Hand-over note: nursery chest of drawers

The customer sells nursery furniture to parents in small flats. They want one piece to store clothes and change the baby on: a three-drawer chest with a changing tray on top. It should have a white body, wooden fronts and a soft look. It is middle-priced, at 1,500 a year.

**Use**
- The tray takes their pad, 760 x 470 mm, lying flat. The surface is 700 to 950 mm off the floor.
- The baby weighs up to 13.6 kg. The surface sags 3 mm at most.
- There is an edge on all four sides, at least 40 mm high at its lowest. The parent works over the front edge and keeps a hand on the baby.
- Each drawer holds 10 kg of clothes and opens at least 250 mm. One hand must open it, and nothing may stick out of the fronts.
- The four outer corners are rounded to at least 25 mm radius.
- A vacuum nozzle 300 mm wide and 40 mm high goes under the front.

**Tipping**
- Before it is fixed to the wall, it stays up with one full drawer open and 200 N pressing just inside the tray's front edge.
- Once fixed, it stays up with all drawers full and open and a 30 kg child climbing on one front.
- The wall may have a 15 mm skirting board.

**Room and delivery**
- The footprint is at most 1,000 x 600 mm, and the mass at most 65 kg.
- It travels flat, with nothing over 1 m long. Parents put it together with a screwdriver.
- It stands in a heated bedroom, with damp cloths and dry winters.

**Maker**
A joinery shop working solid timber and boards. It can't bend wood or press it to shape, and nobody has time to fit drawers by hand.

---

**What could go wrong**

Two things worry me more than strength: tipping, and drawers that bind. The chest is wide and shallow, the drawers move weight forward, and a child may climb on them. The drawers are also wider than they are deep, and solid wood moves with the seasons.

The pad sets the plan. A top of 900 x 530 mm with 20 mm rails around it leaves 854 x 484 mm clear. Three drawer bays of 227 mm over a plinth line at 122 mm put the changing surface at 821 mm.

**Round corners and a body that comes apart**

The plain answer is a box of 18 mm panels. It has no room for the 25 mm corner radius, because a full quarter round needs 25 mm of thickness. I use four pine posts, 55 x 62 mm, with their outer corners rounded to 48 mm. An 18 mm MDF side panel is glued 10 mm deep into a groove in each post.

Each end leaves the shop as one glued frame, 800 mm high. Between the ends go two plinths, two rear rails and three front rails, all 18 mm pine. Each end of these has a 15 mm cam for tightness and two 8 mm dowels for shear. Four more cams hold the top. The cams need only a screwdriver, and the dowels beside the rails' cams stay dry so the carcass comes apart.

Both plinths are arched to 52 mm above the floor and there is no bottom panel, so the nozzle passes underneath.

**Keeping it on its feet**

The chest weighs 56 kg, with its centre of mass near mid-depth. I put the 20 mm glides right at the posts' square front corners, so the tipping edge is 259 mm ahead of the middle. That gives 56 x 9.81 x 0.259 = 142 N m holding it down with the drawers shut.

A drawer weighs about 6.6 kg. Opened by 280 mm, it takes away 65 N x 0.28 m = 18 N m. Its 10 kg of clothes then sit 45 mm ahead of the glides, which costs another 4 N m. With all three full and open, about 75 N m is left.

I would like full-extension slides for access. With 400 mm of travel the same sum leaves only 16 N m, and about 35 N m even if I use the full 600 mm of depth. So I take partial-extension ball slides, 400 mm long with a 280 mm stroke.

The back is the other lever. A 3 mm hardboard back would be cheaper. Two 18 mm MDF panels weigh 7.3 kg and sit 496 mm behind the tipping edge, which is worth 36 N m. A 3 mm back would give about 6. The heavy back also keeps the carcass square.

That still isn't enough for the climbing child. An open front is 281 mm ahead of the glides, so 294 N there makes 83 N m against 75. The chest needs the wall. Two webbing straps run level from the rear posts, 725 mm up, through 50 x 50 mm notches in the back. Even a 750 N adult on the front would put only (211 - 75) / 0.725 / 2 = 94 N on each. The wall screws are driven from inside through the notches, and the posts stand 20 mm off the wall, clear of the skirting.

**Drawers without handles**

Wooden runners are cheap, but a box 758 mm wide and 430 mm deep skews and jams on them, and they need fitting by hand. The ball slides accept 12.7 to 13.5 mm a side, and the 784 mm opening gives 13. They screw to pine battens that stand flush with the posts' inner faces.

Push catches would keep the fronts clean, but a parent leaning on the chest would open the drawers. Instead, each front is waisted by 20 mm along its top and bottom edges. That leaves 44 mm between two fronts at the middle, and 22 mm above the top drawer and below the bottom one. Behind the 8 mm lip is a rebate 15 mm high. It is 14 mm deep in the front and 4 mm more in the box front, so a fingertip has 18 mm.

The shaped front is a separate piece, 778 x 223 x 22 mm. Four washer-head screws in 6.5 mm holes let the assembler shift it by 1.25 mm each way to even the gaps, so nobody planes a drawer to fit. Pine moves about 0.25% across the grain per point of moisture. Over four points a front changes by 223 x 0.0025 x 4 = 2.2 mm, so I leave 4 mm between fronts. The 6 mm plywood base floats in grooves, with a pine brace under its middle.

**The tray**

The top itself is the tray's floor. Running the posts up through it would save the corner pieces, but it would open four joints where wet collects. So a separate frame of four rails and four rounded corners is dowelled and glued, then held by eight screws from below.

The front rail runs straight at 72 mm, as high as the sides. A dip to 46 mm would let the parent's forearms lie low, but it would leave 40 mm only over a pad 6 mm thick. The back rises to 98 mm, because anything rolling off there falls behind the chest.

The top is 18 mm MDF. As a bare board over the 848 mm between the side panels, it sags 134 x 848³ / (48 x 3,000 x 257,600) = 2.2 mm under the baby, and about 0.6 mm more under its own weight. The tray's two long rails, 72 mm high and screwed along its edges, are together over ten times as stiff as the board, so the real sag is well below that. A 12 mm board couldn't take the cam bolts' 13 mm holes.

**Making 1,500 a year**

- Posts: laminated pine run through the moulder. This asks for one section from end to end.
- Panels: MDF, routed and drilled by program. The batten housings run straight through, and one side panel is bored to suit either end.
- Plinths and tray rails: planed boards with their curved edges routed, the grain along their length.
- Tray corners: routed from square stock.
- Drawer fronts: edge-glued pine, routed from both faces. The finger rebate opens to the back, so no undercutter is needed.
- Drawer boxes: planed pine, housed, grooved and screwed.
- Finishes: white paint on the posts, plinths, panels and tray; cherry stain and varnish on the fronts and box fronts.
- Badge: 1 mm stainless sheet, taped to the plinth.

Slides, cams, dowels, screws, glides and straps are bought.

**Order of assembly**

The shop glues the end frames and the tray frame, and fits the glides and cabinet rails. At home the rails and plinths go onto one end, then the other end closes them, and the top drops on. The tray comes next, while the back is open: its rear screws stand only 6 mm from the back panels' face. Then the straps go on the posts, then the back panels, the wall screws and the drawers, which are screwed together at home too.

**Check against the brief**

- Pad: met, 854 x 484 mm clear.
- Surface height: met, 821 mm.
- Sag: met by calculation, about 2.8 mm for the bare board with its own weight, and far less with the rails.
- Edge: met, 72 mm at its lowest. As a barrier it is still missed: a pad over 32 mm thick leaves less than 40 mm above it, and a rolling baby could go over. I expect that to fail a changing-table standard's barrier test. The customer's pad has to be measured, and the edge's height above it worked out and tested; the parent will reach over a taller front.
- Drawer load: met. Clothes and drawer come to about 17 kg on slides rated for 30.
- Opening: met, 280 mm. About 150 mm of each drawer's inside stays under cover.
- One-hand opening, nothing sticking out: the fronts sit 2 mm behind the posts' faces; the grip is to be tested.
- Corners: met, 48 mm or more.
- Nozzle: met, at least 47 mm high over the middle 300 mm.
- Unfixed, one full drawer open: met, about 120 N m in hand. The 200 N lands 37 mm behind the tipping edge, so it helps.
- Fixed, child climbing: missed. With the child hanging 130 mm out, each strap pulls only 32 N, but the hold of its webbing, screws and plugs isn't shown and has to be tested. The plugs suit masonry only, so other walls need their own fixings. And 40 kg in one drawer is over the slides' rating. With the drawer itself they carry 47 kg against 30, so stronger slides must be found that bear this with the child's share on the front and still stop at 280 mm; thicker ones would narrow the boxes. To be tested.
- Skirting: met, 20 mm.
- Footprint: met, 900 x 530 mm.
- Mass: met, 56 kg.
- Flat delivery: met. The longest piece is 900 mm, and the tray frame is the thickest at 98 mm.
- Screwdriver only: met for the chest itself; the two wall holes need a drill.
- Dry winters: met at the fronts. The upper edge is the farther one from the slides and moves about 1.4 mm, and the narrowest gaps, under the top and over the plinth, are 2 mm. Damp cloths: to be tested.
- Price: not costed; the cost at 1,500 a year, with stronger slides and an interlock, has to be worked out before release.

Nothing stops all three drawers opening at once, so the straps must be fitted. Some parents will put that off, so the chest also needs an interlock that lets only one drawer open at a time. That keeps 120 N m against the climbing child's 83, but adds cost. How it passes the battens and slides, which run the full depth between the posts, has to be worked out. Hanging 130 mm out from the front, the same child makes 294 N x 0.41 m = 121 N m and tips an unfixed chest, so the interlock doesn't replace the straps. The joint under the tray rails is dry, so the pad must be waterproof. It leaves 47 mm of the top bare at each end, though, where a damp cloth can wet the MDF through that joint, so the joint also needs a seal, which isn't in the model yet. Taking the tray off means removing the upper back panel first, and it leaves eight holes in the top.

**A rolling baby and a climbing child**

The model that follows still has the 30 kg slides and drawers that can all open together. Both hold up its release, and so does the edge's height above the pad.

design.py (build123d, millimetres) builds the pieces and their assembly, and ends with product, the parts list, where each made piece names the folder of its shop programs. Its other words: bodies: what moves as one, the first standing still; joins: how the copies of a body hold; joints: a tree, each at 0 in the pose drawn; order: each copy with the way it comes from, and how far; show: about six seconds of the product at work; comes_out: pulls right out; carries: the load of its use; yearly: how many are made in a year; spec: the ratings, loads, sizes and flows of such a product.

FILE: design.py
"""Three-drawer nursery chest with a changing tray. Boards are drawn lying flat: x along the grain, z through the thickness."""
from build123d import *


# Carcass
TOP_W, TOP_T, PROUD = 900, 18, 3
TOP_D = 530  # takes a 760 x 470 pad
POST_W, CORNER_R = 55, 48
POST_D = 62
PLINTH_TOP, PITCH, DRAWERS = 122, 227, 3
ARCH_H, FOOT_W, KNEE_W, KNEE_H = 49, 30, 35, 29
BOARD = 18  # plinths, rails, side panels, and the back panels, whose weight balances the open drawers
SET_BACK = 2  # of plinth and fronts behind the posts' faces
EASE, ROUND = 2, 3  # edge radii
FIT, PLAY = 0.3, 0.6  # in glued or screwed housings; round what floats or lies between other pieces
HOUSING = 4  # depth of housings
SIDE_LIP, SIDE_GROOVE = 5, 10  # side panel in its posts
RAIL_H, BATTEN_H = 54, 45
FINGER_GAP = 25  # between a shut drawer's front and the rail behind it
BACK_SET, BACK_LAP, BACK_GAP = 16, 26, 1  # the back is set in, clear of the tray's screws
BADGE_W, BADGE_H, BADGE_T, BADGE_R, BADGE_IN = 103, 30, 1, 1, 28

# Tray
TRAY_H, TRAY_T, TRAY_BOW = 72, 20, 26  # only the back is bowed

# Drawers
WAIST, SIDE_GAP, FRONT_GAP, BOX_GAP = 20, 3, 4, 6
FRONT_T, GRIP_W, GRIP_D = 22, 15, 14  # with a finger rebate behind the curved edges
RELIEF_W, RELIEF_D = WAIST + GRIP_W, 4  # in the box front, it widens that rebate
WALL, BOX_H, BOX_L, BOX_TAIL = 16, 190, 430, 14
BASE_T, BASE_Y, BASE_GROOVE = 6, 22, 6
BRACE_W, BRACE_T = 40, 12

# Bought fittings and their holes
SLIDE_L, SLIDE_H, STROKE = 400, 35, 280  # partial-extension ball slide
SLIDE_T = 12.7 + FIT  # it takes a side space of 12.7 to 13.5, and is drawn spread as it is fitted
SLIDE_STEEL, SLIDE_INNER_H, SLIDE_HOLE, BALL_D, BALL_Z = 1.2, 26.6, 4.3, 4, 7.5
CABINET_HOLES, DRAWER_HOLES = (37, 197, 357), (35, 200, 365)  # from the slide's front end
CAM_D, CAM_H, CAM_DEPTH, CAM_EDGE = 15, 13, 13.5, 34  # 15 mm cam for an 18 mm board
CAM_BORE, CAM_TURN = CAM_D + 0.2, 90  # room for the paint; turned until it bears on the bolt's head
BOLT_PILOT, BOLT_DEPTH, BOLT_BORE = 5, 13, 8  # cam bolt 34
DOWEL_D, DOWEL_L, DOWEL_DEPTH, DOWEL_PITCH = 8, 30, 18, 32
FACE_DOWEL_DEPTH, DOWEL_SHIFT = 12, 4  # a dowel in a board's face sits deeper in the other piece
SCREW_D, HEAD_D, PILOT, CLEAR = 4, 8, 2.8, 4.5  # 4 mm wood screws
SHORT, MEDIUM, LONG = 14, 32, 45  # screw lengths
FLANGE_D, SETTING_HOLE = 11, 6.5  # washer-head screws in wide holes let a front be set to even gaps
PILOT_DEPTH, END_PILOT_DEPTH = 15, 34
GLIDE_D, GLIDE_H, NAIL_D, NAIL_L = 20, 3, 2, 16  # nail-on glides, at the posts' very corners against tipping

# Wall anchors
STRAP_W, STRAP_T, STRAP_END = 25, 1.5, 20
NOTCH_W, NOTCH_H, NOTCH_R = 50, 50, 6  # in the back, in line with each wall screw: strap, washer, fingers and screwdriver pass from inside
ANCHOR_D, ANCHOR_PILOT, STRAP_SCREW_L, WALL_SCREW_L = 5, 3.2, 30, 50
WASHER_D, WASHER_HOLE, WASHER_T = 20, 5.3, 1.2
PLUG_D, PLUG_L, PLUG_BORE = 8, 40, 3.6
STRAP_Z, STRAP_INSET, WALL_GAP = 725, 47, 20  # level and taut from the rear posts to the wall, with room for a skirting board

# Places of the fixings
POST_PIN, GLIDE_PIN = (22, 30), (12, 12)  # top dowel and glide, from the post's inner and outer faces
PLINTH_JOINT = 64  # above the plinth's foot
TOP_CAMS = (-96, 96)
TRAY_SCREWS = (-336, -112, 112, 336)  # reached through the top drawer's opening and from behind: the tray comes off
BACK_SCREWS = (-352, -176, 0, 176, 352)
FRONT_SCREWS = [(x, y) for x in (-288, 288) for y in (-48, 48)]
BOX_SCREWS, SLIDE_RISE = (48, 160), 80  # above the box's lower edge

# Sizes that follow; an inset is measured from the posts' outer faces
SIDES = (-1, 1)
HALF_W, HALF_D = TOP_W / 2 - PROUD, TOP_D / 2 - PROUD
OPEN_W = 2 * (HALF_W - POST_W)
BAYS = [PLINTH_TOP + k * PITCH for k in range(DRAWERS)]
UNDER_TOP = PLINTH_TOP + DRAWERS * PITCH
POST_H, PLINTH_H = UNDER_TOP - GLIDE_H, PLINTH_TOP - GLIDE_H
SIDE_X, SIDE_W = HALF_W - SIDE_LIP - BOARD / 2, 2 * (HALF_D - POST_D + SIDE_GROOVE)
GROOVE_X = SIDE_X - OPEN_W / 2
BATTEN_L, BATTEN_T = 2 * (HALF_D - POST_D - PLAY), GROOVE_X - BOARD / 2 + HOUSING
TRAY_SIDE_L = 2 * (HALF_D - POST_W)
TRAY_DOWELS = [(TRAY_H + s * DOWEL_PITCH) / 2 for s in SIDES]
FRONT_W, FRONT_H = OPEN_W - 2 * SIDE_GAP, PITCH - FRONT_GAP
BOX_FRONT_W, BOX_FRONT_H = OPEN_W - 2 * BOX_GAP, PITCH - BOX_GAP
BOX_W = OPEN_W - 2 * SLIDE_T
BOX_INSET = SET_BACK + FRONT_T + WALL
INSIDE_W, INSIDE_L = BOX_W - 2 * WALL, BOX_L - HOUSING - WALL - BOX_TAIL
BOX_BACK_W, BOX_BACK_X = INSIDE_W + 2 * HOUSING, BOX_L / 2 - BOX_TAIL - WALL / 2
BASE_W, BASE_L = (inside + 2 * (BASE_GROOVE - PLAY) for inside in (INSIDE_W, INSIDE_L))
BOX_Y = BOX_INSET - HOUSING + BOX_L / 2 - HALF_D
SLIDE_Y, SLIDE_Z = -CABINET_HOLES[1], [z + BOX_GAP / 2 + SLIDE_RISE for z in BAYS]  # a batten fits either way round
RAIL_L, RAIL_Y, RAIL_Z = 2 * SIDE_X - BOARD, BOX_INSET + FINGER_GAP + RAIL_H / 2 - HALF_D, [z + PITCH - BOARD / 2 for z in BAYS]
REAR_INSET = BACK_SET + BOARD
BACK_PITCH = (UNDER_TOP - PLINTH_TOP + BACK_LAP) / 2
BACK_W, BACK_H = OPEN_W - BACK_GAP, BACK_PITCH - BACK_GAP
MIDDLE_Z, BACK_ROW = UNDER_TOP - BACK_PITCH, (BACK_PITCH - BACK_LAP) / 2
NOTCH_Y = STRAP_Z - MIDDLE_Z - BACK_PITCH / 2
STRAP_RUN, STRAP_FOOT = STRAP_INSET + WALL_GAP, 2 * STRAP_T + WASHER_D / 2
TOP_SCREWS = [(x, s * (HALF_D - TRAY_T / 2)) for s in SIDES for x in TRAY_SCREWS]
POST_PINS, GLIDE_PINS = ([(s * (OPEN_W / 2 + x), t * (HALF_D - y)) for s in SIDES for t in SIDES] for x, y in (POST_PIN, GLIDE_PIN))

# Cam joints in the posts: inset of the board, height of the cam, spread of its two dowels
FRONT_JOINTS = [(SET_BACK, GLIDE_H + PLINTH_JOINT, 2 * DOWEL_PITCH)]
REAR_JOINTS = [(REAR_INSET, GLIDE_H + PLINTH_JOINT, 2 * DOWEL_PITCH)] + [(REAR_INSET, z, DOWEL_PITCH) for z in (MIDDLE_Z, UNDER_TOP - RAIL_H / 2)]

# Routed recesses: x, y, length, width, depth, corner radius
RUN_OUT = 20  # a through recess runs so far past the edges in all
BATTEN_HOUSINGS = [(0, z - GLIDE_H, SIDE_W + RUN_OUT, BATTEN_H + FIT, HOUSING, 0) for z in SLIDE_Z]
SIDE_HOUSINGS = [(s * (BOX_W - WALL) / 2, (BOX_H - RUN_OUT) / 2, WALL + FIT, BOX_H + RUN_OUT + FIT, HOUSING, ROUND) for s in SIDES]
RELIEFS = [(0, (BOX_FRONT_H + s * (BOX_FRONT_H - RELIEF_W)) / 2, BOX_FRONT_W + RUN_OUT, RELIEF_W, RELIEF_D, 0) for s in SIDES]
BRACE_MORTISE = (0, BASE_Y + (BASE_T - BRACE_T) / 2, BRACE_W + FIT, BRACE_T + BASE_T, BASE_GROOVE, ROUND)

X, Y, Z = Vector(1, 0, 0), Vector(0, 1, 0), Vector(0, 0, 1)
ON_BASE, ON_EDGE = (Align.CENTER, Align.CENTER, Align.MIN), (Align.CENTER, Align.MIN)

# Post joints: front (-1) or rear (1), y, z, spread of the dowels. Cams: place, the way that its slot faces, the way to its bolt
JOINTS = [(t, t * (HALF_D - inset - BOARD / 2), z, spread) for t, row in zip(SIDES, (FRONT_JOINTS, REAR_JOINTS)) for inset, z, spread in row]
RAIL_CAM_PLACES = [[((s * (OPEN_W / 2 - CAM_EDGE), y - t * BOARD / 2, z), -t * Y, s * X) for t, y, z, _ in JOINTS]
                   + [((s * (RAIL_L / 2 - CAM_EDGE), RAIL_Y, z - BOARD / 2), -Z, s * X) for z in RAIL_Z] for s in SIDES]
TOP_CAM_PLACES = [((s * (SIDE_X - BOARD / 2), y, UNDER_TOP - CAM_EDGE), -s * X, Z) for s in SIDES for y in TOP_CAMS]


def facing(at, z_dir, x_dir=None):
    return Location(Plane(at, x_dir=x_dir, z_dir=z_dir))


def bore(points, outward, d, depth):
    with Locations(*[facing(at, outward) for at in points]):
        Hole(d / 2, depth)


def countersink(points, outward):
    with Locations(*[facing(at, outward) for at in points]):
        CounterSinkHole(CLEAR / 2, HEAD_D / 2, counter_sink_angle=90)


def cam_seat(edge, outward):
    """Bolt bore in a board's edge, and cam bore in its z = 0 face."""
    bore([Vector(*edge, BOARD / 2)], outward, BOLT_BORE, CAM_EDGE)
    bore([Vector(*edge, 0) - outward * CAM_EDGE], -Z, CAM_BORE, CAM_DEPTH)


def cam_ends(length, y, spread, dowel_depth=DOWEL_DEPTH):
    for s in SIDES:
        cam_seat((s * length / 2, y), s * X)
        bore([(s * length / 2, y + t * spread / 2, BOARD / 2) for t in SIDES], s * X, DOWEL_D, dowel_depth)


def recess(face_z, x, y, length, width, depth, radius):
    """The cutting body of a recess that goes down from a face."""
    with BuildPart() as cut:
        with BuildSketch(Plane.XY.offset(face_z)) as shape:
            with Locations((x, y)):
                Rectangle(length, width)
            if radius:
                fillet(shape.vertices(), radius)
        extrude(amount=-depth)
    return cut.part


def base_groove(length):
    return 0, BASE_Y + (BASE_T + PLAY) / 2, length, BASE_T + PLAY, BASE_GROOVE, ROUND


def back_housing(hand):
    return hand * BOX_BACK_X, BOX_H / 2, WALL + FIT, BOX_H + RUN_OUT, HOUSING, 0


def planed(length, width, thickness, radius):
    """Planed stock with its four long edges rounded; y = 0 is one edge."""
    with BuildPart() as stock:
        with BuildSketch(Plane.YZ):
            RectangleRounded(width, thickness, radius, align=Align.MIN)
        extrude(amount=length / 2, both=True)
    return stock.part


# Carcass

def post_outline():
    """x = 0 is the face toward the drawers, y = 0 the outer face."""
    with BuildSketch() as outline:
        Rectangle(POST_W, POST_D, align=Align.MIN)
        fillet(outline.vertices().sort_by_distance((POST_W, 0))[0], CORNER_R)
        fillet([outline.vertices().sort_by_distance(at)[0] for at in ((0, 0), (POST_W, POST_D))], EASE)
        with Locations((GROOVE_X, POST_D)):
            Rectangle(BOARD + FIT, 2 * SIDE_GROOVE, mode=Mode.SUBTRACT)
    return outline.sketch


def post(joints, hand, strapped=False):
    """Hand -1 is the mirrored one."""
    with BuildPart() as p:
        extrude(post_outline(), amount=POST_H, dir=Z)
        for inset, z, spread in joints:
            bore([(0, inset + BOARD / 2, z - GLIDE_H)], -X, BOLT_PILOT, BOLT_DEPTH)
            bore([(0, inset + BOARD / 2, z - GLIDE_H + s * spread / 2) for s in SIDES], -X, DOWEL_D, DOWEL_DEPTH)
        bore([(*POST_PIN, POST_H)], Z, DOWEL_D, DOWEL_DEPTH + DOWEL_SHIFT)
        if strapped:
            bore([(0, STRAP_INSET, STRAP_Z - GLIDE_H)], -X, ANCHOR_PILOT, STRAP_SCREW_L - 1)
        if hand < 0:
            mirror(about=Plane.YZ, mode=Mode.REPLACE)
    return p.part


def make_front_left_post():
    return post(FRONT_JOINTS, -1)


def make_front_right_post():
    return post(FRONT_JOINTS, 1)


def make_rear_left_post():
    return post(REAR_JOINTS, 1, strapped=True)


def make_rear_right_post():
    return post(REAR_JOINTS, -1, strapped=True)


def make_side_panel():  # bored for the rails at both edges, so that one panel serves both ends
    with BuildPart() as p:
        with BuildSketch():
            Rectangle(SIDE_W, POST_H, align=ON_EDGE)
        extrude(amount=BOARD)
        for housing in BATTEN_HOUSINGS:
            add(recess(HOUSING, *housing), mode=Mode.SUBTRACT)
        for x in TOP_CAMS:
            cam_seat((x, POST_H), Y)
        rails = [(s * RAIL_Y, z - GLIDE_H) for s in SIDES for z in RAIL_Z]
        bore(rails, -Z, BOLT_PILOT, BOLT_DEPTH)
        bore([(x + s * DOWEL_PITCH / 2, y) for x, y in rails for s in SIDES], -Z, DOWEL_D, FACE_DOWEL_DEPTH)
    return p.part


def make_slide_batten():
    with BuildPart() as p:
        Box(BATTEN_L, BATTEN_H, BATTEN_T, align=ON_BASE)
        bore([(SLIDE_Y + x, 0, BATTEN_T) for x in CABINET_HOLES], Z, PILOT, PILOT_DEPTH)
    return p.part


def plinth_outline():
    end = OPEN_W / 2
    foot, knee = end - FOOT_W, end - FOOT_W - KNEE_W
    with BuildSketch() as outline:
        with BuildLine():
            arch = ThreePointArc((-knee, KNEE_H), (0, ARCH_H), (knee, KNEE_H))
            TangentArc(arch @ 1, (foot, 0), tangent=arch % 1)
            TangentArc(arch @ 0, (-foot, 0), tangent=-(arch % 0))
            Polyline((foot, 0), (end, 0), (end, PLINTH_H), (-end, PLINTH_H), (-end, 0), (-foot, 0))
        make_face()
    return outline.sketch


def make_plinth():
    with BuildPart() as p:
        extrude(plinth_outline(), amount=BOARD, dir=Z)
        fillet(p.edges().group_by(Axis.Z)[-1], EASE)
        cam_ends(OPEN_W, PLINTH_JOINT, 2 * DOWEL_PITCH)
    return p.part


def make_rear_plinth():
    with BuildPart() as p:
        add(make_plinth())
        bore([(x, PLINTH_H - BACK_LAP / 2, BOARD) for x in BACK_SCREWS], Z, PILOT, PILOT_DEPTH)
    return p.part


def make_front_rail():  # lies flat between the side panels
    with BuildPart() as p:
        add(planed(RAIL_L, RAIL_H, BOARD, EASE))
        cam_ends(RAIL_L, RAIL_H / 2, DOWEL_PITCH, DOWEL_DEPTH + DOWEL_SHIFT)
    return p.part


def rear_rail(screw_rows):
    with BuildPart() as p:
        add(planed(OPEN_W, RAIL_H, BOARD, EASE))
        cam_ends(OPEN_W, RAIL_H / 2, DOWEL_PITCH)
        bore([(x, y, BOARD) for x in BACK_SCREWS for y in screw_rows], Z, PILOT, PILOT_DEPTH)
    return p.part


def make_middle_rear_rail():
    return rear_rail([(RAIL_H + s * BACK_LAP) / 2 for s in SIDES])


def make_upper_rear_rail():
    return rear_rail([RAIL_H - BACK_LAP / 2])


def make_back_panel():  # both are notched alike; the wall screws are driven through the upper one
    with BuildPart() as p:
        with BuildSketch():
            Rectangle(BACK_W, BACK_H)
            with Locations(*[(s * BACK_W / 2, NOTCH_Y) for s in SIDES]):
                RectangleRounded(2 * NOTCH_W, NOTCH_H, NOTCH_R, mode=Mode.SUBTRACT)
        extrude(amount=BOARD)
        countersink([(x, s * BACK_ROW, BOARD) for x in BACK_SCREWS for s in SIDES], Z)
    return p.part


def top_outline():
    with BuildSketch() as outline:
        RectangleRounded(TOP_W, TOP_D, CORNER_R + PROUD)
    return outline.sketch


def make_top():
    with BuildPart() as p:
        extrude(top_outline(), amount=TOP_T)
        fillet(p.edges().filter_by(Plane.XY), ROUND)
        bore(POST_PINS, -Z, DOWEL_D, FACE_DOWEL_DEPTH)
        bore([(s * SIDE_X, y) for s in SIDES for y in TOP_CAMS], -Z, BOLT_PILOT, BOLT_DEPTH)
        countersink(TOP_SCREWS, -Z)
    return p.part


def make_badge():
    with BuildPart() as p:
        with BuildSketch():
            RectangleRounded(BADGE_W, BADGE_H, BADGE_R)
        extrude(amount=BADGE_T)
    return p.part


# Tray

def tray_outline(length, bow=0):
    end = length / 2
    with BuildSketch() as outline:
        Rectangle(length, TRAY_H, align=ON_EDGE)
        if bow:
            with BuildLine():
                arc = ThreePointArc((-end, TRAY_H), (0, TRAY_H + bow), (end, TRAY_H))
                Line(arc @ 1, arc @ 0)
            make_face()
    return outline.sketch


def tray_rail(outline, screws=()):
    """Its foot stays square, and closes on the top without a crevice."""
    end = outline.bounding_box().max.X
    with BuildPart() as p:
        extrude(outline, amount=TRAY_T, dir=Z)
        fillet(p.edges().filter_by(Plane.XY).filter_by_position(Axis.Y, EASE, 2 * TRAY_H), EASE)
        for s in SIDES:
            bore([(s * end, y, TRAY_T / 2) for y in TRAY_DOWELS], s * X, DOWEL_D, DOWEL_DEPTH)
        for x in screws:
            bore([(x, 0, TRAY_T / 2)], -Y, PILOT, LONG - TOP_T + 1)
    return p.part


def make_tray_front():
    return tray_rail(tray_outline(OPEN_W), TRAY_SCREWS)


def make_tray_back():
    return tray_rail(tray_outline(OPEN_W, TRAY_BOW), TRAY_SCREWS)


def make_tray_side():
    return tray_rail(tray_outline(TRAY_SIDE_L))


def corner_outline():
    with BuildSketch() as outline:
        RectangleRounded(2 * POST_W, 2 * POST_W, CORNER_R)
        offset(amount=-TRAY_T, mode=Mode.SUBTRACT)
        Rectangle(POST_W, POST_W, align=Align.MIN, mode=Mode.INTERSECT)
    return outline.sketch


def make_tray_corner():
    with BuildPart() as p:
        extrude(corner_outline(), amount=TRAY_H)
        fillet(p.edges().group_by(Axis.Z)[-1], EASE)
        bore([(0, POST_W - TRAY_T / 2, z) for z in TRAY_DOWELS], -X, DOWEL_D, DOWEL_DEPTH)
        bore([(POST_W - TRAY_T / 2, 0, z) for z in TRAY_DOWELS], -Y, DOWEL_D, DOWEL_DEPTH)
    return p.part


# Drawers

def front_outline(height):
    with BuildSketch() as outline:
        with BuildLine():
            for s in SIDES:
                ThreePointArc((-FRONT_W / 2, s * height / 2), (0, s * (height / 2 - WAIST)), (FRONT_W / 2, s * height / 2))
                Line((s * FRONT_W / 2, -height / 2), (s * FRONT_W / 2, height / 2))
        make_face()
    return outline.sketch


def make_drawer_front():  # edge-glued from strips, drawn as one board
    with BuildPart() as p:
        with BuildSketch(Plane.XY.offset(GRIP_D)):
            add(front_outline(FRONT_H))
        extrude(amount=FRONT_T - GRIP_D, dir=Z)
        fillet(p.edges().group_by(Axis.Z)[0].filter_by(GeomType.CIRCLE), EASE)
        extrude(front_outline(FRONT_H - 2 * GRIP_W), amount=GRIP_D, dir=Z)
        roots = p.edges().filter_by(GeomType.CIRCLE).filter_by_position(Axis.Z, GRIP_D, GRIP_D)
        fillet(roots.sort_by_distance((0, 0))[:2], ROUND)
        fillet(p.edges().group_by(Axis.Z)[-1], ROUND)
        bore(FRONT_SCREWS, -Z, PILOT, MEDIUM - WALL + 1)
    return p.part


def make_box_front():  # edge-glued from strips, drawn as one board
    with BuildPart() as p:
        add(planed(BOX_FRONT_W, BOX_FRONT_H, WALL, EASE))
        for relief in RELIEFS:
            add(recess(RELIEF_D, *relief), mode=Mode.SUBTRACT)
        edges = p.edges().filter_by(Axis.X).filter_by_position(Axis.Z, RELIEF_D, RELIEF_D).sort_by(Axis.Y)
        fillet([edges.first, edges.last], EASE)
        for cut in (*SIDE_HOUSINGS, base_groove(BOX_W - WALL / 2), BRACE_MORTISE):
            add(recess(WALL, *cut), mode=Mode.SUBTRACT)
        bore([(x, BOX_FRONT_H / 2 + y, WALL) for x, y in FRONT_SCREWS], Z, SETTING_HOLE, WALL)
        countersink([(s * (BOX_W - WALL) / 2, y) for s in SIDES for y in BOX_SCREWS], -Z)
    return p.part


def drawer_side(hand):
    """z = WALL is the inner face; the rear end lies toward hand * x."""
    with BuildPart() as p:
        add(planed(BOX_L, BOX_H, WALL, ROUND))
        for cut in (back_housing(hand), base_groove(BOX_L + RUN_OUT)):
            add(recess(WALL, *cut), mode=Mode.SUBTRACT)
        countersink([(hand * BOX_BACK_X, y) for y in BOX_SCREWS], -Z)
        bore([(hand * (SLIDE_Y - BOX_Y + x), SLIDE_RISE) for x in DRAWER_HOLES], -Z, PILOT, WALL - 2)
        bore([(-hand * BOX_L / 2, y, WALL / 2) for y in BOX_SCREWS], -hand * X, PILOT, END_PILOT_DEPTH)
    return p.part


def make_left_drawer_side():
    return drawer_side(1)


def make_right_drawer_side():
    return drawer_side(-1)

def make_drawer_back():
    with BuildPart() as p:
        add(planed(BOX_BACK_W, BOX_H, WALL, ROUND))
        for cut in (base_groove(BOX_BACK_W + RUN_OUT), BRACE_MORTISE):
            add(recess(WALL, *cut), mode=Mode.SUBTRACT)
        for s in SIDES:
            bore([(s * BOX_BACK_W / 2, y, WALL / 2) for y in BOX_SCREWS], s * X, PILOT, END_PILOT_DEPTH)
    return p.part


def make_drawer_base():
    with BuildPart() as p:
        Box(BASE_W, BASE_L, BASE_T, align=ON_BASE)
    return p.part

def make_base_brace():
    return planed(BASE_L, BRACE_W, BRACE_T, ROUND)


# Bought parts

def slide_channel(height, web, lip, turned_in, length):
    """One rail of the slide: it runs to -x, and z = 0 is the cabinet's face."""
    t, depth = SLIDE_STEEL, abs(lip - web)
    with BuildPart() as p:
        with BuildSketch(Plane.YZ):
            with Locations((0, (web + lip) / 2)):
                Rectangle(height, depth)
                Rectangle(height - 2 * t, depth - 2 * t, mode=Mode.SUBTRACT)
            with Locations((0, lip)):
                Rectangle(height - 2 * t - 2 * turned_in, 2 * t, mode=Mode.SUBTRACT)
        extrude(amount=-length)
        fillet(p.edges().filter_by(Axis.X).group_by(Axis.Z)[0 if web < lip else -1], t)
    return p.part


def ball_rows(x, length, play=0, mode=Mode.ADD):
    with Locations(*[facing((x, s * (SLIDE_H + SLIDE_INNER_H - 2 * SLIDE_STEEL) / 4, BALL_Z), X) for s in SIDES]):
        Cylinder(BALL_D / 2 + play, length, mode=mode)


def make_cabinet_rail():
    with BuildPart() as p:
        add(slide_channel(SLIDE_H, 0, SLIDE_T - 0.8, 1.5, SLIDE_L))
        ball_rows(-SLIDE_L / 2, SLIDE_L, mode=Mode.SUBTRACT)
        ball_rows((STROKE - SLIDE_L) / 2, SLIDE_L - STROKE)  # caged balls drawn as bars
        with Locations((SLIDE_STEEL / 2 - SLIDE_L, 0)):
            Box(SLIDE_STEEL, SLIDE_H / 3, SLIDE_T - 0.8, align=ON_BASE)  # rear stop
        bore([(-x, 0, SLIDE_STEEL) for x in CABINET_HOLES], Z, SLIDE_HOLE, SLIDE_STEEL)
    return p.part


def make_drawer_rail():  # the unit's out-stop, release lever and hold-in detent stay undrawn
    with BuildPart() as p:
        add(slide_channel(SLIDE_INNER_H, SLIDE_T, 4.5, 0, SLIDE_L - SLIDE_STEEL))
        ball_rows(-SLIDE_L / 2, SLIDE_L, 0.05, Mode.SUBTRACT)
        bore([(-x, 0, SLIDE_T) for x in DRAWER_HOLES], Z, SLIDE_HOLE, SLIDE_STEEL)
    return p.part


def turned(*profile):
    """A round part from its (radius, z) outline."""
    with BuildPart() as p:
        with BuildSketch(Plane.XZ):
            with BuildLine():
                Polyline((0, profile[0][1]), *profile, (0, profile[-1][1]), close=True)
            make_face()
        revolve(axis=Axis.Z)
    return p.part


def make_cam():
    with BuildPart() as p:
        add(turned((CAM_D / 2, 0), (CAM_D / 2, -CAM_H)))
        with Locations((1.1, 0, -CAM_H)):
            Cylinder(5, CAM_H - 3, align=ON_BASE, mode=Mode.SUBTRACT)  # off-centre track that draws the head in
        with BuildSketch(Plane.XZ):
            with Locations((0.45 * CAM_D, -BOARD / 2)):
                Rectangle(CAM_D / 2, 4.6)
        revolve(axis=Axis.Z, revolution_arc=200, mode=Mode.SUBTRACT)  # slot for the neck
        with BuildSketch(Plane.YZ):
            with Locations((0, -CAM_H)):
                SlotCenterToCenter(2 * CAM_H - BOARD, 7.4, rotation=90)
        extrude(amount=CAM_D, mode=Mode.SUBTRACT)  # mouth
        for angle in (0, 90):
            Box(7.5, 1.3, 4.4, rotation=(0, 0, angle), mode=Mode.SUBTRACT)  # cross slot
    return p.part


def make_cam_bolt():
    return turned((2.3, -11), (3.1, -8), (3.1, 0), (3.75, 0), (3.75, 1.5), (3, 1.5), (3, 24.9), (2, 25.9), (2, 29.9),
                  (3.4, 30.4), (3.4, 31.6), (2.6, 32.4))


def make_dowel():
    r, end = DOWEL_D / 2, DOWEL_L / 2
    with BuildPart() as p:
        add(turned((r - 1, -end), (r, 1 - end), (r, end - 1), (r - 1, end)))
        with PolarLocations(r, 16, start_angle=11.25):
            Cylinder(0.4, DOWEL_L, mode=Mode.SUBTRACT)  # flutes
    return p.part


def make_wood_screw(length):
    r = SCREW_D / 2
    return turned((HEAD_D / 2, 0), (r, -r), (r, 1.2 * SCREW_D - length), (0.15, -length))


def make_pan_screw(d, length, head_d=None):
    r, rim = d / 2, head_d / 2 if head_d else d
    return turned((1.2 * r, 1.2 * r), (rim, 0.6 * r), (rim, 0), (r, 0), (r, 1.2 * d - length), (0.15, -length))


def make_washer():
    with BuildPart() as p:
        Cylinder(WASHER_D / 2, WASHER_T, align=ON_BASE)
        Hole(WASHER_HOLE / 2)
    return p.part


def make_wall_plug():
    with BuildPart() as p:
        add(turned((PLUG_D / 2, 0), (PLUG_D / 2, 3 - PLUG_L), (PLUG_D / 2 - 1, -PLUG_L)))
        Hole(PLUG_BORE / 2)
    return p.part


def make_wall_strap():  # drawn as fitted: z = 0 lies on the post, and the foot at x = STRAP_RUN on the wall
    with BuildPart() as p:
        with BuildSketch(Plane.XZ):
            with BuildLine():
                run = STRAP_RUN - STRAP_T / 2
                FilletPolyline((-STRAP_END, STRAP_T / 2), (run, STRAP_T / 2), (run, STRAP_FOOT + STRAP_END), radius=STRAP_T)
            trace(line_width=STRAP_T)
        extrude(amount=STRAP_W / 2, both=True)
        bore([(0, 0)], -Z, WASHER_HOLE, STRAP_T)
        bore([(STRAP_RUN, 0, STRAP_FOOT)], X, WASHER_HOLE, STRAP_T)
    return p.part


def make_glide_nail():
    return turned((NAIL_D, -1), (NAIL_D, -0.5), (NAIL_D / 2, -0.5), (NAIL_D / 2, NAIL_L - NAIL_D), (0.15, NAIL_L))


def make_glide():  # moulded round its nail's head
    with BuildPart() as p:
        add(turned((GLIDE_D / 2 - 1, -GLIDE_H), (GLIDE_D / 2, 1 - GLIDE_H), (GLIDE_D / 2, 0)))
        add(make_glide_nail(), mode=Mode.SUBTRACT)
    return p.part


def upright(inset, z):
    """A board across the front, its z = 0 face at this inset and its other face toward the room."""
    return facing((0, inset - HALF_D, z), -Y, X)


if __name__ == "__main__":
    rear = Rot(0, 0, 180)
    slides = [facing((s * OPEN_W / 2, SLIDE_Y, z), -s * X, -Y) for z in SLIDE_Z for s in SIDES]
    tray = Pos(0, 0, UNDER_TOP + TOP_T)
    corners = [tray * Pos(s * OPEN_W / 2, t * TRAY_SIDE_L / 2) * Rot(0, 0, angle) for s, t, angle in ((-1, -1, 180), (1, -1, 270), (-1, 1, 90), (1, 1, 0))]
    backs = [rear * upright(REAR_INSET, MIDDLE_Z + s * BACK_PITCH / 2) for s in SIDES]
    straps = [facing((s * OPEN_W / 2, HALF_D - STRAP_INSET, STRAP_Z), -s * X, Y) for s in SIDES]
    on_wall = [at * facing((STRAP_RUN, 0, STRAP_FOOT), -X) for at in straps]
    on_strap, on_washer = Pos(0, 0, STRAP_T), Pos(0, 0, STRAP_T + WASHER_T)
    boxes = [z + BOX_GAP / 2 for z in BAYS]
    base_y = BOX_INSET + INSIDE_L / 2 - HALF_D
    cam, bolt, dowel, washer = make_cam(), make_cam_bolt(), make_dowel(), make_washer()
    short, medium, long = make_pan_screw(SCREW_D, SHORT), make_wood_screw(MEDIUM), make_wood_screw(LONG)

    def copies(piece, places):
        return [place * piece for place in places]

    assembly = Compound(children=[
        Pos(-OPEN_W / 2, -HALF_D, GLIDE_H) * make_front_left_post(),  # Front left post-1
        Pos(OPEN_W / 2, -HALF_D, GLIDE_H) * make_front_right_post(),  # Front right post-1
        Pos(-OPEN_W / 2, HALF_D, GLIDE_H) * rear * make_rear_left_post(),  # Rear left post-1
        Pos(OPEN_W / 2, HALF_D, GLIDE_H) * rear * make_rear_right_post(),  # Rear right post-1
        *copies(make_side_panel(), [facing((s * (SIDE_X - BOARD / 2), 0, GLIDE_H), s * X, s * Y) for s in SIDES]),  # Side panel
        *copies(make_slide_batten(), [facing((s * (OPEN_W / 2 + BATTEN_T), 0, z), -s * X, Y) for s in SIDES for z in SLIDE_Z]),  # Slide batten
        upright(SET_BACK + BOARD, GLIDE_H) * make_plinth(),  # Plinth-1
        rear * upright(REAR_INSET + BOARD, GLIDE_H) * make_rear_plinth(),  # Rear plinth-1
        *copies(make_front_rail(), [Pos(0, RAIL_Y - RAIL_H / 2, z - BOARD / 2) for z in RAIL_Z]),  # Front rail
        rear * upright(REAR_INSET + BOARD, MIDDLE_Z - RAIL_H / 2) * make_middle_rear_rail(),  # Middle rear rail-1
        rear * upright(REAR_INSET + BOARD, UNDER_TOP - RAIL_H) * make_upper_rear_rail(),  # Upper rear rail-1
        *copies(make_back_panel(), backs),  # Back panel
        Pos(0, 0, UNDER_TOP) * make_top(),  # Top-1
        upright(SET_BACK, PLINTH_TOP - BADGE_IN - BADGE_H / 2) * Pos(BADGE_IN + (BADGE_W - OPEN_W) / 2, 0) * make_badge(),  # Badge-1
        tray * upright(TRAY_T, 0) * make_tray_front(),  # Tray front-1
        tray * rear * upright(TRAY_T, 0) * make_tray_back(),  # Tray back-1
        *copies(make_tray_side(), [tray * facing((s * (HALF_W - TRAY_T), 0, 0), s * X, s * Y) for s in SIDES]),  # Tray side
        *copies(make_tray_corner(), corners),  # Tray corner
        *copies(make_drawer_front(), [upright(SET_BACK + FRONT_T, z + PITCH / 2) for z in BAYS]),  # Drawer front
        *copies(make_box_front(), [upright(BOX_INSET - WALL, z) * Rot(0, 180, 0) for z in boxes]),  # Box front
        *copies(make_left_drawer_side(), [facing((-BOX_W / 2, BOX_Y, z), X, Y) for z in boxes]),  # Left drawer side
        *copies(make_right_drawer_side(), [facing((BOX_W / 2, BOX_Y, z), -X, -Y) for z in boxes]),  # Right drawer side
        *copies(make_drawer_back(), [upright(BOX_INSET + INSIDE_L + WALL, z) for z in boxes]),  # Drawer back
        *copies(make_drawer_base(), [Pos(0, base_y, z + BASE_Y) for z in boxes]),  # Drawer base
        *copies(make_base_brace(), [facing((BRACE_W / 2, base_y, z + BASE_Y - BRACE_T), Z, Y) for z in boxes]),  # Base brace
        *copies(make_cabinet_rail(), slides),  # Slide cabinet rail
        *copies(make_drawer_rail(), slides),  # Slide drawer rail
        *copies(short, [at * Pos(-x, 0, SLIDE_STEEL) for at in slides for x in CABINET_HOLES]),  # Cabinet rail screw
        *copies(short, [at * facing((-x, 0, SLIDE_T - SLIDE_STEEL), -Z) for at in slides for x in DRAWER_HOLES]),  # Drawer rail screw
        *copies(bolt, [facing((s * OPEN_W / 2, y, z), -s * X) for s in SIDES for _, y, z, _ in JOINTS]),  # Post bolt
        *copies(dowel, [facing((s * OPEN_W / 2, y, z + u * spread / 2), X) for s in SIDES for _, y, z, spread in JOINTS for u in SIDES]),  # Post dowel
        *copies(bolt, [facing((s * RAIL_L / 2, RAIL_Y, z), -s * X) for s in SIDES for z in RAIL_Z]),  # Rail bolt
        *copies(dowel, [facing((s * (RAIL_L / 2 - DOWEL_SHIFT), RAIL_Y + u * DOWEL_PITCH / 2, z), X) for s in SIDES for z in RAIL_Z for u in SIDES]),  # Rail dowel
        *copies(cam, [facing(*place) * Rot(0, 0, -CAM_TURN) for end in RAIL_CAM_PLACES for place in end]),  # Rail cam
        *copies(bolt, [facing((s * SIDE_X, y, UNDER_TOP), -Z) for s in SIDES for y in TOP_CAMS]),  # Top bolt
        *copies(dowel, [Pos(x, y, UNDER_TOP - DOWEL_SHIFT) for x, y in POST_PINS]),  # Top dowel
        *copies(cam, [facing(*place) * Rot(0, 0, -CAM_TURN) for place in TOP_CAM_PLACES]),  # Top cam
        *copies(dowel, [facing((s * OPEN_W / 2, t * (HALF_D - TRAY_T / 2), UNDER_TOP + TOP_T + z), X) for t in SIDES for s in SIDES for z in TRAY_DOWELS]),  # Tray end dowel
        *copies(dowel, [facing((s * (HALF_W - TRAY_T / 2), t * TRAY_SIDE_L / 2, UNDER_TOP + TOP_T + z), Y) for t in SIDES for s in SIDES for z in TRAY_DOWELS]),  # Tray side dowel
        *copies(long, [facing((x, y, UNDER_TOP), -Z) for x, y in TOP_SCREWS]),  # Tray screw
        *copies(medium, [at * Pos(x, s * BACK_ROW, BOARD) for at in backs for s in SIDES for x in BACK_SCREWS]),  # Back screw
        *copies(long, [facing((s * BOX_W / 2, BOX_Y + BOX_BACK_X, z + y), s * X) for z in boxes for s in SIDES for y in BOX_SCREWS]),  # Drawer back screw
        *copies(long, [upright(BOX_INSET - WALL, z) * Pos(s * (BOX_W - WALL) / 2, y) for z in boxes for s in SIDES for y in BOX_SCREWS]),  # Box front screw
        *copies(make_pan_screw(SCREW_D, MEDIUM, FLANGE_D), [upright(BOX_INSET, z + PITCH / 2) * facing(at, -Z) for z in BAYS for at in FRONT_SCREWS]),  # Drawer front screw
        *copies(make_glide(), [Pos(x, y, GLIDE_H) for x, y in GLIDE_PINS]),  # Glide
        *copies(make_glide_nail(), [Pos(x, y, GLIDE_H) for x, y in GLIDE_PINS]),  # Glide nail
        *copies(make_wall_strap(), straps),  # Wall strap
        *copies(washer, [at * on_strap for at in straps]),  # Strap washer
        *copies(make_pan_screw(ANCHOR_D, STRAP_SCREW_L), [at * on_washer for at in straps]),  # Strap screw
        *copies(make_wall_plug(), on_wall),  # Wall plug
        *copies(washer, [at * on_strap for at in on_wall]),  # Wall washer
        *copies(make_pan_screw(ANCHOR_D, WALL_SCREW_L), [at * on_washer for at in on_wall]),  # Wall screw
    ])


def lot(piece, count=1, k=0):
    """The names of the k-th lot of so many copies."""
    return [f"{piece}-{k * count + n + 1}" for n in range(count)]


def put(names, way, travel=60):
    return {"put": names, "from": list(way), "travel": travel}


def made(material, finish, *names):
    return {name: {"folder": name.lower().replace(" ", "_"), "material": material, "finish": finish} for name in names}


def bought(name, *names, **details):
    return {piece: {"bought": name, **details} for piece in names}


def pan_screws(head, d, length, *names):
    thread = {"male": True, "d": d, "pitch": -0.45 * d, "from": [0, 0, 0], "to": [0, 0, -length]}
    return bought(f"{head} wood screw {d} x {length}, cross recess", *names, threads=[thread], **STEEL)


def lock_cams(piece, k, places):
    """Each cam drops over its bolt's head, and is then turned; those deep in the carcass come through a drawer's opening."""
    return [{"put": [name], "path": [list(move) for move in ([60 * out] if out.Y else [60 * out, -60 * to_bolt, -TOP_D * Y])],
             "turn": {"at": list(at), "axis": list(out), "angle": CAM_TURN}}
            for name, (at, out, to_bolt) in zip(lot(piece, len(places), k), places)]


def end_frame(k, hand):
    inward, count = -SIDES[k] * X, len(JOINTS)
    steps = [{"put": lot("Side panel", 1, k)}, put(lot("Slide batten", DRAWERS, k), inward),
             put(lot(f"Front {hand} post"), -Y), put(lot(f"Rear {hand} post"), Y),
             *[put([glide, nail], -Z) for glide, nail in zip(lot("Glide", 2, k), lot("Glide nail", 2, k))]]
    for n in range(k, 2 * DRAWERS, 2):
        steps += [put(lot("Slide cabinet rail", 1, n), inward), put(lot("Cabinet rail screw", 3, n), inward)]
    pins = lot("Post bolt", count, k) + lot("Post dowel", 2 * count, k) + lot("Rail bolt", DRAWERS, k) + lot("Rail dowel", 2 * DRAWERS, k)
    return {"group": f"{hand} end", "steps": steps + [put(pins, inward)]}


def wall_straps():
    """The straps go onto the posts while the back is open."""
    on_posts = [put(lot(piece, 1, k), -s * X) for k, s in enumerate(SIDES) for piece in ("Strap washer", "Strap screw")]
    return [put(lot("Wall strap", 2), -Y, TOP_D), *on_posts]


def wall_anchors():
    """The chest is pushed up to the plugs, and the wall screws are driven from inside, through the notches."""
    washers = [{"put": [name], "path": [list(move) for move in (-WALL_GAP * Y, -s * WASHER_D / 2 * X, -TOP_D * Y)]}
               for name, s in zip(lot("Wall washer", 2), SIDES)]
    return [put(lot("Wall plug", 2), Y), *washers, put(lot("Wall screw", 2), -Y, TOP_D)]


def tray_end(k, name):
    steps = [{"put": lot(name)}]
    for n, s in enumerate(SIDES, 2 * k):
        steps += [put(lot("Tray end dowel", 2, n), s * X), put(lot("Tray corner", 1, n), s * X)]
    return {"group": name.lower(), "steps": steps + [put(lot("Tray side dowel", 4, k), -SIDES[k] * Y)]}


def drawer(k):
    steps = [{"put": lot("Drawer back", 1, k)}, put(lot("Base brace", 1, k), -Y), put(lot("Drawer base", 1, k), -Y)]
    for n, (s, hand) in enumerate(zip(SIDES, ("Left", "Right")), 2 * k):
        steps += [put(lot(f"{hand} drawer side", 1, k), s * X), put(lot("Drawer back screw", 2, n), s * X),
                  put(lot("Slide drawer rail", 1, n), s * X), put(lot("Drawer rail screw", 3, n), s * X)]
    return steps + [put(lot("Box front", 1, k), -Y), put(lot("Box front screw", 4, k), -Y),
                    put(lot("Drawer front", 1, k), -Y), put(lot("Drawer front screw", 4, k), Y)]


LEVELS = ("bottom", "middle", "top")
STEEL = {"material": "zinc steel", "finish": "zinc steel"}
SLIDE = f"two-rail ball slide {SLIDE_H} x {SLIDE_L} x 12.7, opens {STROKE}, 30 kg, with out-stop, release lever and hold-in detent"
GLIDE = f"nail-on furniture glide {GLIDE_D} x {GLIDE_H}, nylon, with steel nail {NAIL_D} x {NAIL_L}"
CHILD, CLOTHES = 134, 100  # newtons

product = {
    "name": "Three-drawer nursery chest with changing tray",
    "yearly": 1500,
    "pieces": {
        **made("pine", "white paint", "Front left post", "Front right post", "Rear left post", "Rear right post", "Plinth", "Rear plinth",
               "Tray front", "Tray back", "Tray side", "Tray corner"),
        **made("MDF", "white paint", "Side panel", "Top", "Back panel"),
        **made("pine", "pine", "Slide batten", "Front rail", "Middle rear rail", "Upper rear rail",
               "Left drawer side", "Right drawer side", "Drawer back", "Base brace"),
        **made("pine", "cherry", "Drawer front", "Box front"),  # pine, stained to a cherry colour under its varnish
        **made("plywood", "plywood", "Drawer base"),
        **made("stainless steel 304", "stainless steel", "Badge"),
        **bought(SLIDE, "Slide cabinet rail", grams=190, **STEEL),
        **bought(SLIDE, "Slide drawer rail", grams=140, **STEEL),
        **bought("cam connector bolt 34, wood thread, 5 mm hole, for 15 mm cam", "Post bolt", "Rail bolt", "Top bolt", grams=8.7, **STEEL,
                 threads=[{"male": True, "d": 6.2, "pitch": -2.2, "from": [0, 0, 0], "to": [0, 0, -11]}]),
        **bought("cabinet cam fitting 15 x 13, board 18, for bolt 24 or 34, zinc", "Rail cam", "Top cam", material="zinc", finish="zinc", grams=7.9),
        **bought("wood dowel 8 x 30, beech, fluted", "Post dowel", "Rail dowel", "Top dowel", "Tray end dowel", "Tray side dowel",
                 material="beech", finish="beech", grams=1),
        **pan_screws("pan-head", SCREW_D, SHORT, "Cabinet rail screw", "Drawer rail screw"),
        **pan_screws("washer-head", SCREW_D, MEDIUM, "Drawer front screw"),
        **bought(f"WOOD {SCREW_D}x{MEDIUM}", "Back screw"),
        **bought(f"WOOD {SCREW_D}x{LONG}", "Tray screw", "Drawer back screw", "Box front screw"),
        **bought(GLIDE, "Glide", material="PA6", finish="white plastic", grams=1),
        **bought(GLIDE, "Glide nail", grams=0.5, **STEEL),
        **bought("anti-tip wall strap, webbing 25 x 120, hot-cut ends and holes", "Wall strap", material="fabric", finish="white fabric", grams=3),
        **bought("large or penny washer M5, 20 x 1.2, zinc steel", "Strap washer", "Wall washer", grams=2.75, **STEEL),
        **pan_screws("pan-head", ANCHOR_D, STRAP_SCREW_L, "Strap screw"),
        **pan_screws("pan-head", ANCHOR_D, WALL_SCREW_L, "Wall screw"),
        **bought("wall plug 8 x 40 for masonry, nylon", "Wall plug", material="PA6", finish="grey plastic", grams=1.5),
    },
    "bodies": {
        "carcass": ["Top-1"],
        **{f"{level} drawer": [name for step in drawer(k) for name in step["put"]] for k, level in enumerate(LEVELS)},
    },

    "joins": [  # the dowels beside the rails' cams stay dry, so that the carcass comes apart
        ["Badge-1", "Plinth-1", "glue"],  # double-sided tape
        *[[name, f"Side panel-{k + 1}", "glue"] for k, hand in enumerate(("left", "right"))
          for name in lot(f"Front {hand} post") + lot(f"Rear {hand} post") + lot("Slide batten", DRAWERS, k)],
        *[[pin, f"{place} post-1", "glue"] for pin, place in zip(lot("Top dowel", 4), ("Front left", "Rear left", "Front right", "Rear right"))],
        *[[pin, piece, "glue"] for n, corner in enumerate(lot("Tray corner", 4))
          for pins, board in (("Tray end dowel", ("Tray front-1", "Tray back-1")[n // 2]), ("Tray side dowel", f"Tray side-{n % 2 + 1}"))
          for pin in lot(pins, 2, n) for piece in (corner, board)],
    ],
    "joints": [{"name": f"{level} drawer", "type": "slide", "on": "carcass", "moves": f"{level} drawer", "at": [0, SLIDE_Y, z],
                "axis": list(-Y), "range": [0, STROKE], "comes_out": True}  # the slides' own out-stops end the stroke until their levers are pressed
               for level, z in zip(LEVELS, SLIDE_Z)],

    "order": [
        end_frame(0, "left"), end_frame(1, "right"), {"put": ["@left end"]},
        put(["Plinth-1", "Rear plinth-1", "Middle rear rail-1", "Upper rear rail-1"] + lot("Front rail", DRAWERS), X),
        *lock_cams("Rail cam", 0, RAIL_CAM_PLACES[0]), put(["@right end"], X), *lock_cams("Rail cam", 1, RAIL_CAM_PLACES[1]),
        put(lot("Top dowel", 4), Z), {"group": "top", "steps": [{"put": ["Top-1"]}, put(lot("Top bolt", 4), -Z)]}, put(["@top"], Z),
        *lock_cams("Top cam", 0, TOP_CAM_PLACES),
        tray_end(0, "Tray front"), tray_end(1, "Tray back"),
        {"group": "tray", "steps": [{"put": ["@tray front"]}, put(lot("Tray side", 2), Y), put(["@tray back"], Y)]},
        put(["@tray"], Z), put(lot("Tray screw", len(TRAY_SCREWS), 0), -Z), put(lot("Tray screw", len(TRAY_SCREWS), 1), -Z),
        *wall_straps(),
        put(lot("Back panel", 2), Y), put(lot("Back screw", 4 * len(BACK_SCREWS)), Y), put(["Badge-1"], -Y),
        *wall_anchors(),
        *[step for k, level in enumerate(LEVELS)
          for step in ({"group": f"{level} drawer", "steps": drawer(k)}, put([f"@{level} drawer"], -Y, TOP_D))],
    ],
    "show": [{"move": {f"{level} drawer": out}, "seconds": 1} for level in reversed(LEVELS) for out in (STROKE, 0)],
    "carries": [{"on": ["Top-1"], "newtons": CHILD}] + [{"on": [base], "newtons": CLOTHES} for base in lot("Drawer base", DRAWERS)],
    "spec": {"size": [TOP_W, TOP_D - PROUD + WALL_GAP + WALL_SCREW_L - STRAP_T - WASHER_T, UNDER_TOP + TOP_T + TRAY_H + TRAY_BOW],  # with the wall screws
             "grams": 56000,
             "loads": [{"on": "Top-1", "newtons": 200, "way": list(-Z), "at": [0, 2 * TRAY_T - HALF_D, UNDER_TOP + TOP_T]},
                       {"on": "Tray front-1", "newtons": CHILD, "way": list(-Y), "at": [0, TRAY_T - HALF_D, UNDER_TOP + TOP_T + TRAY_H / 2]}]},
}
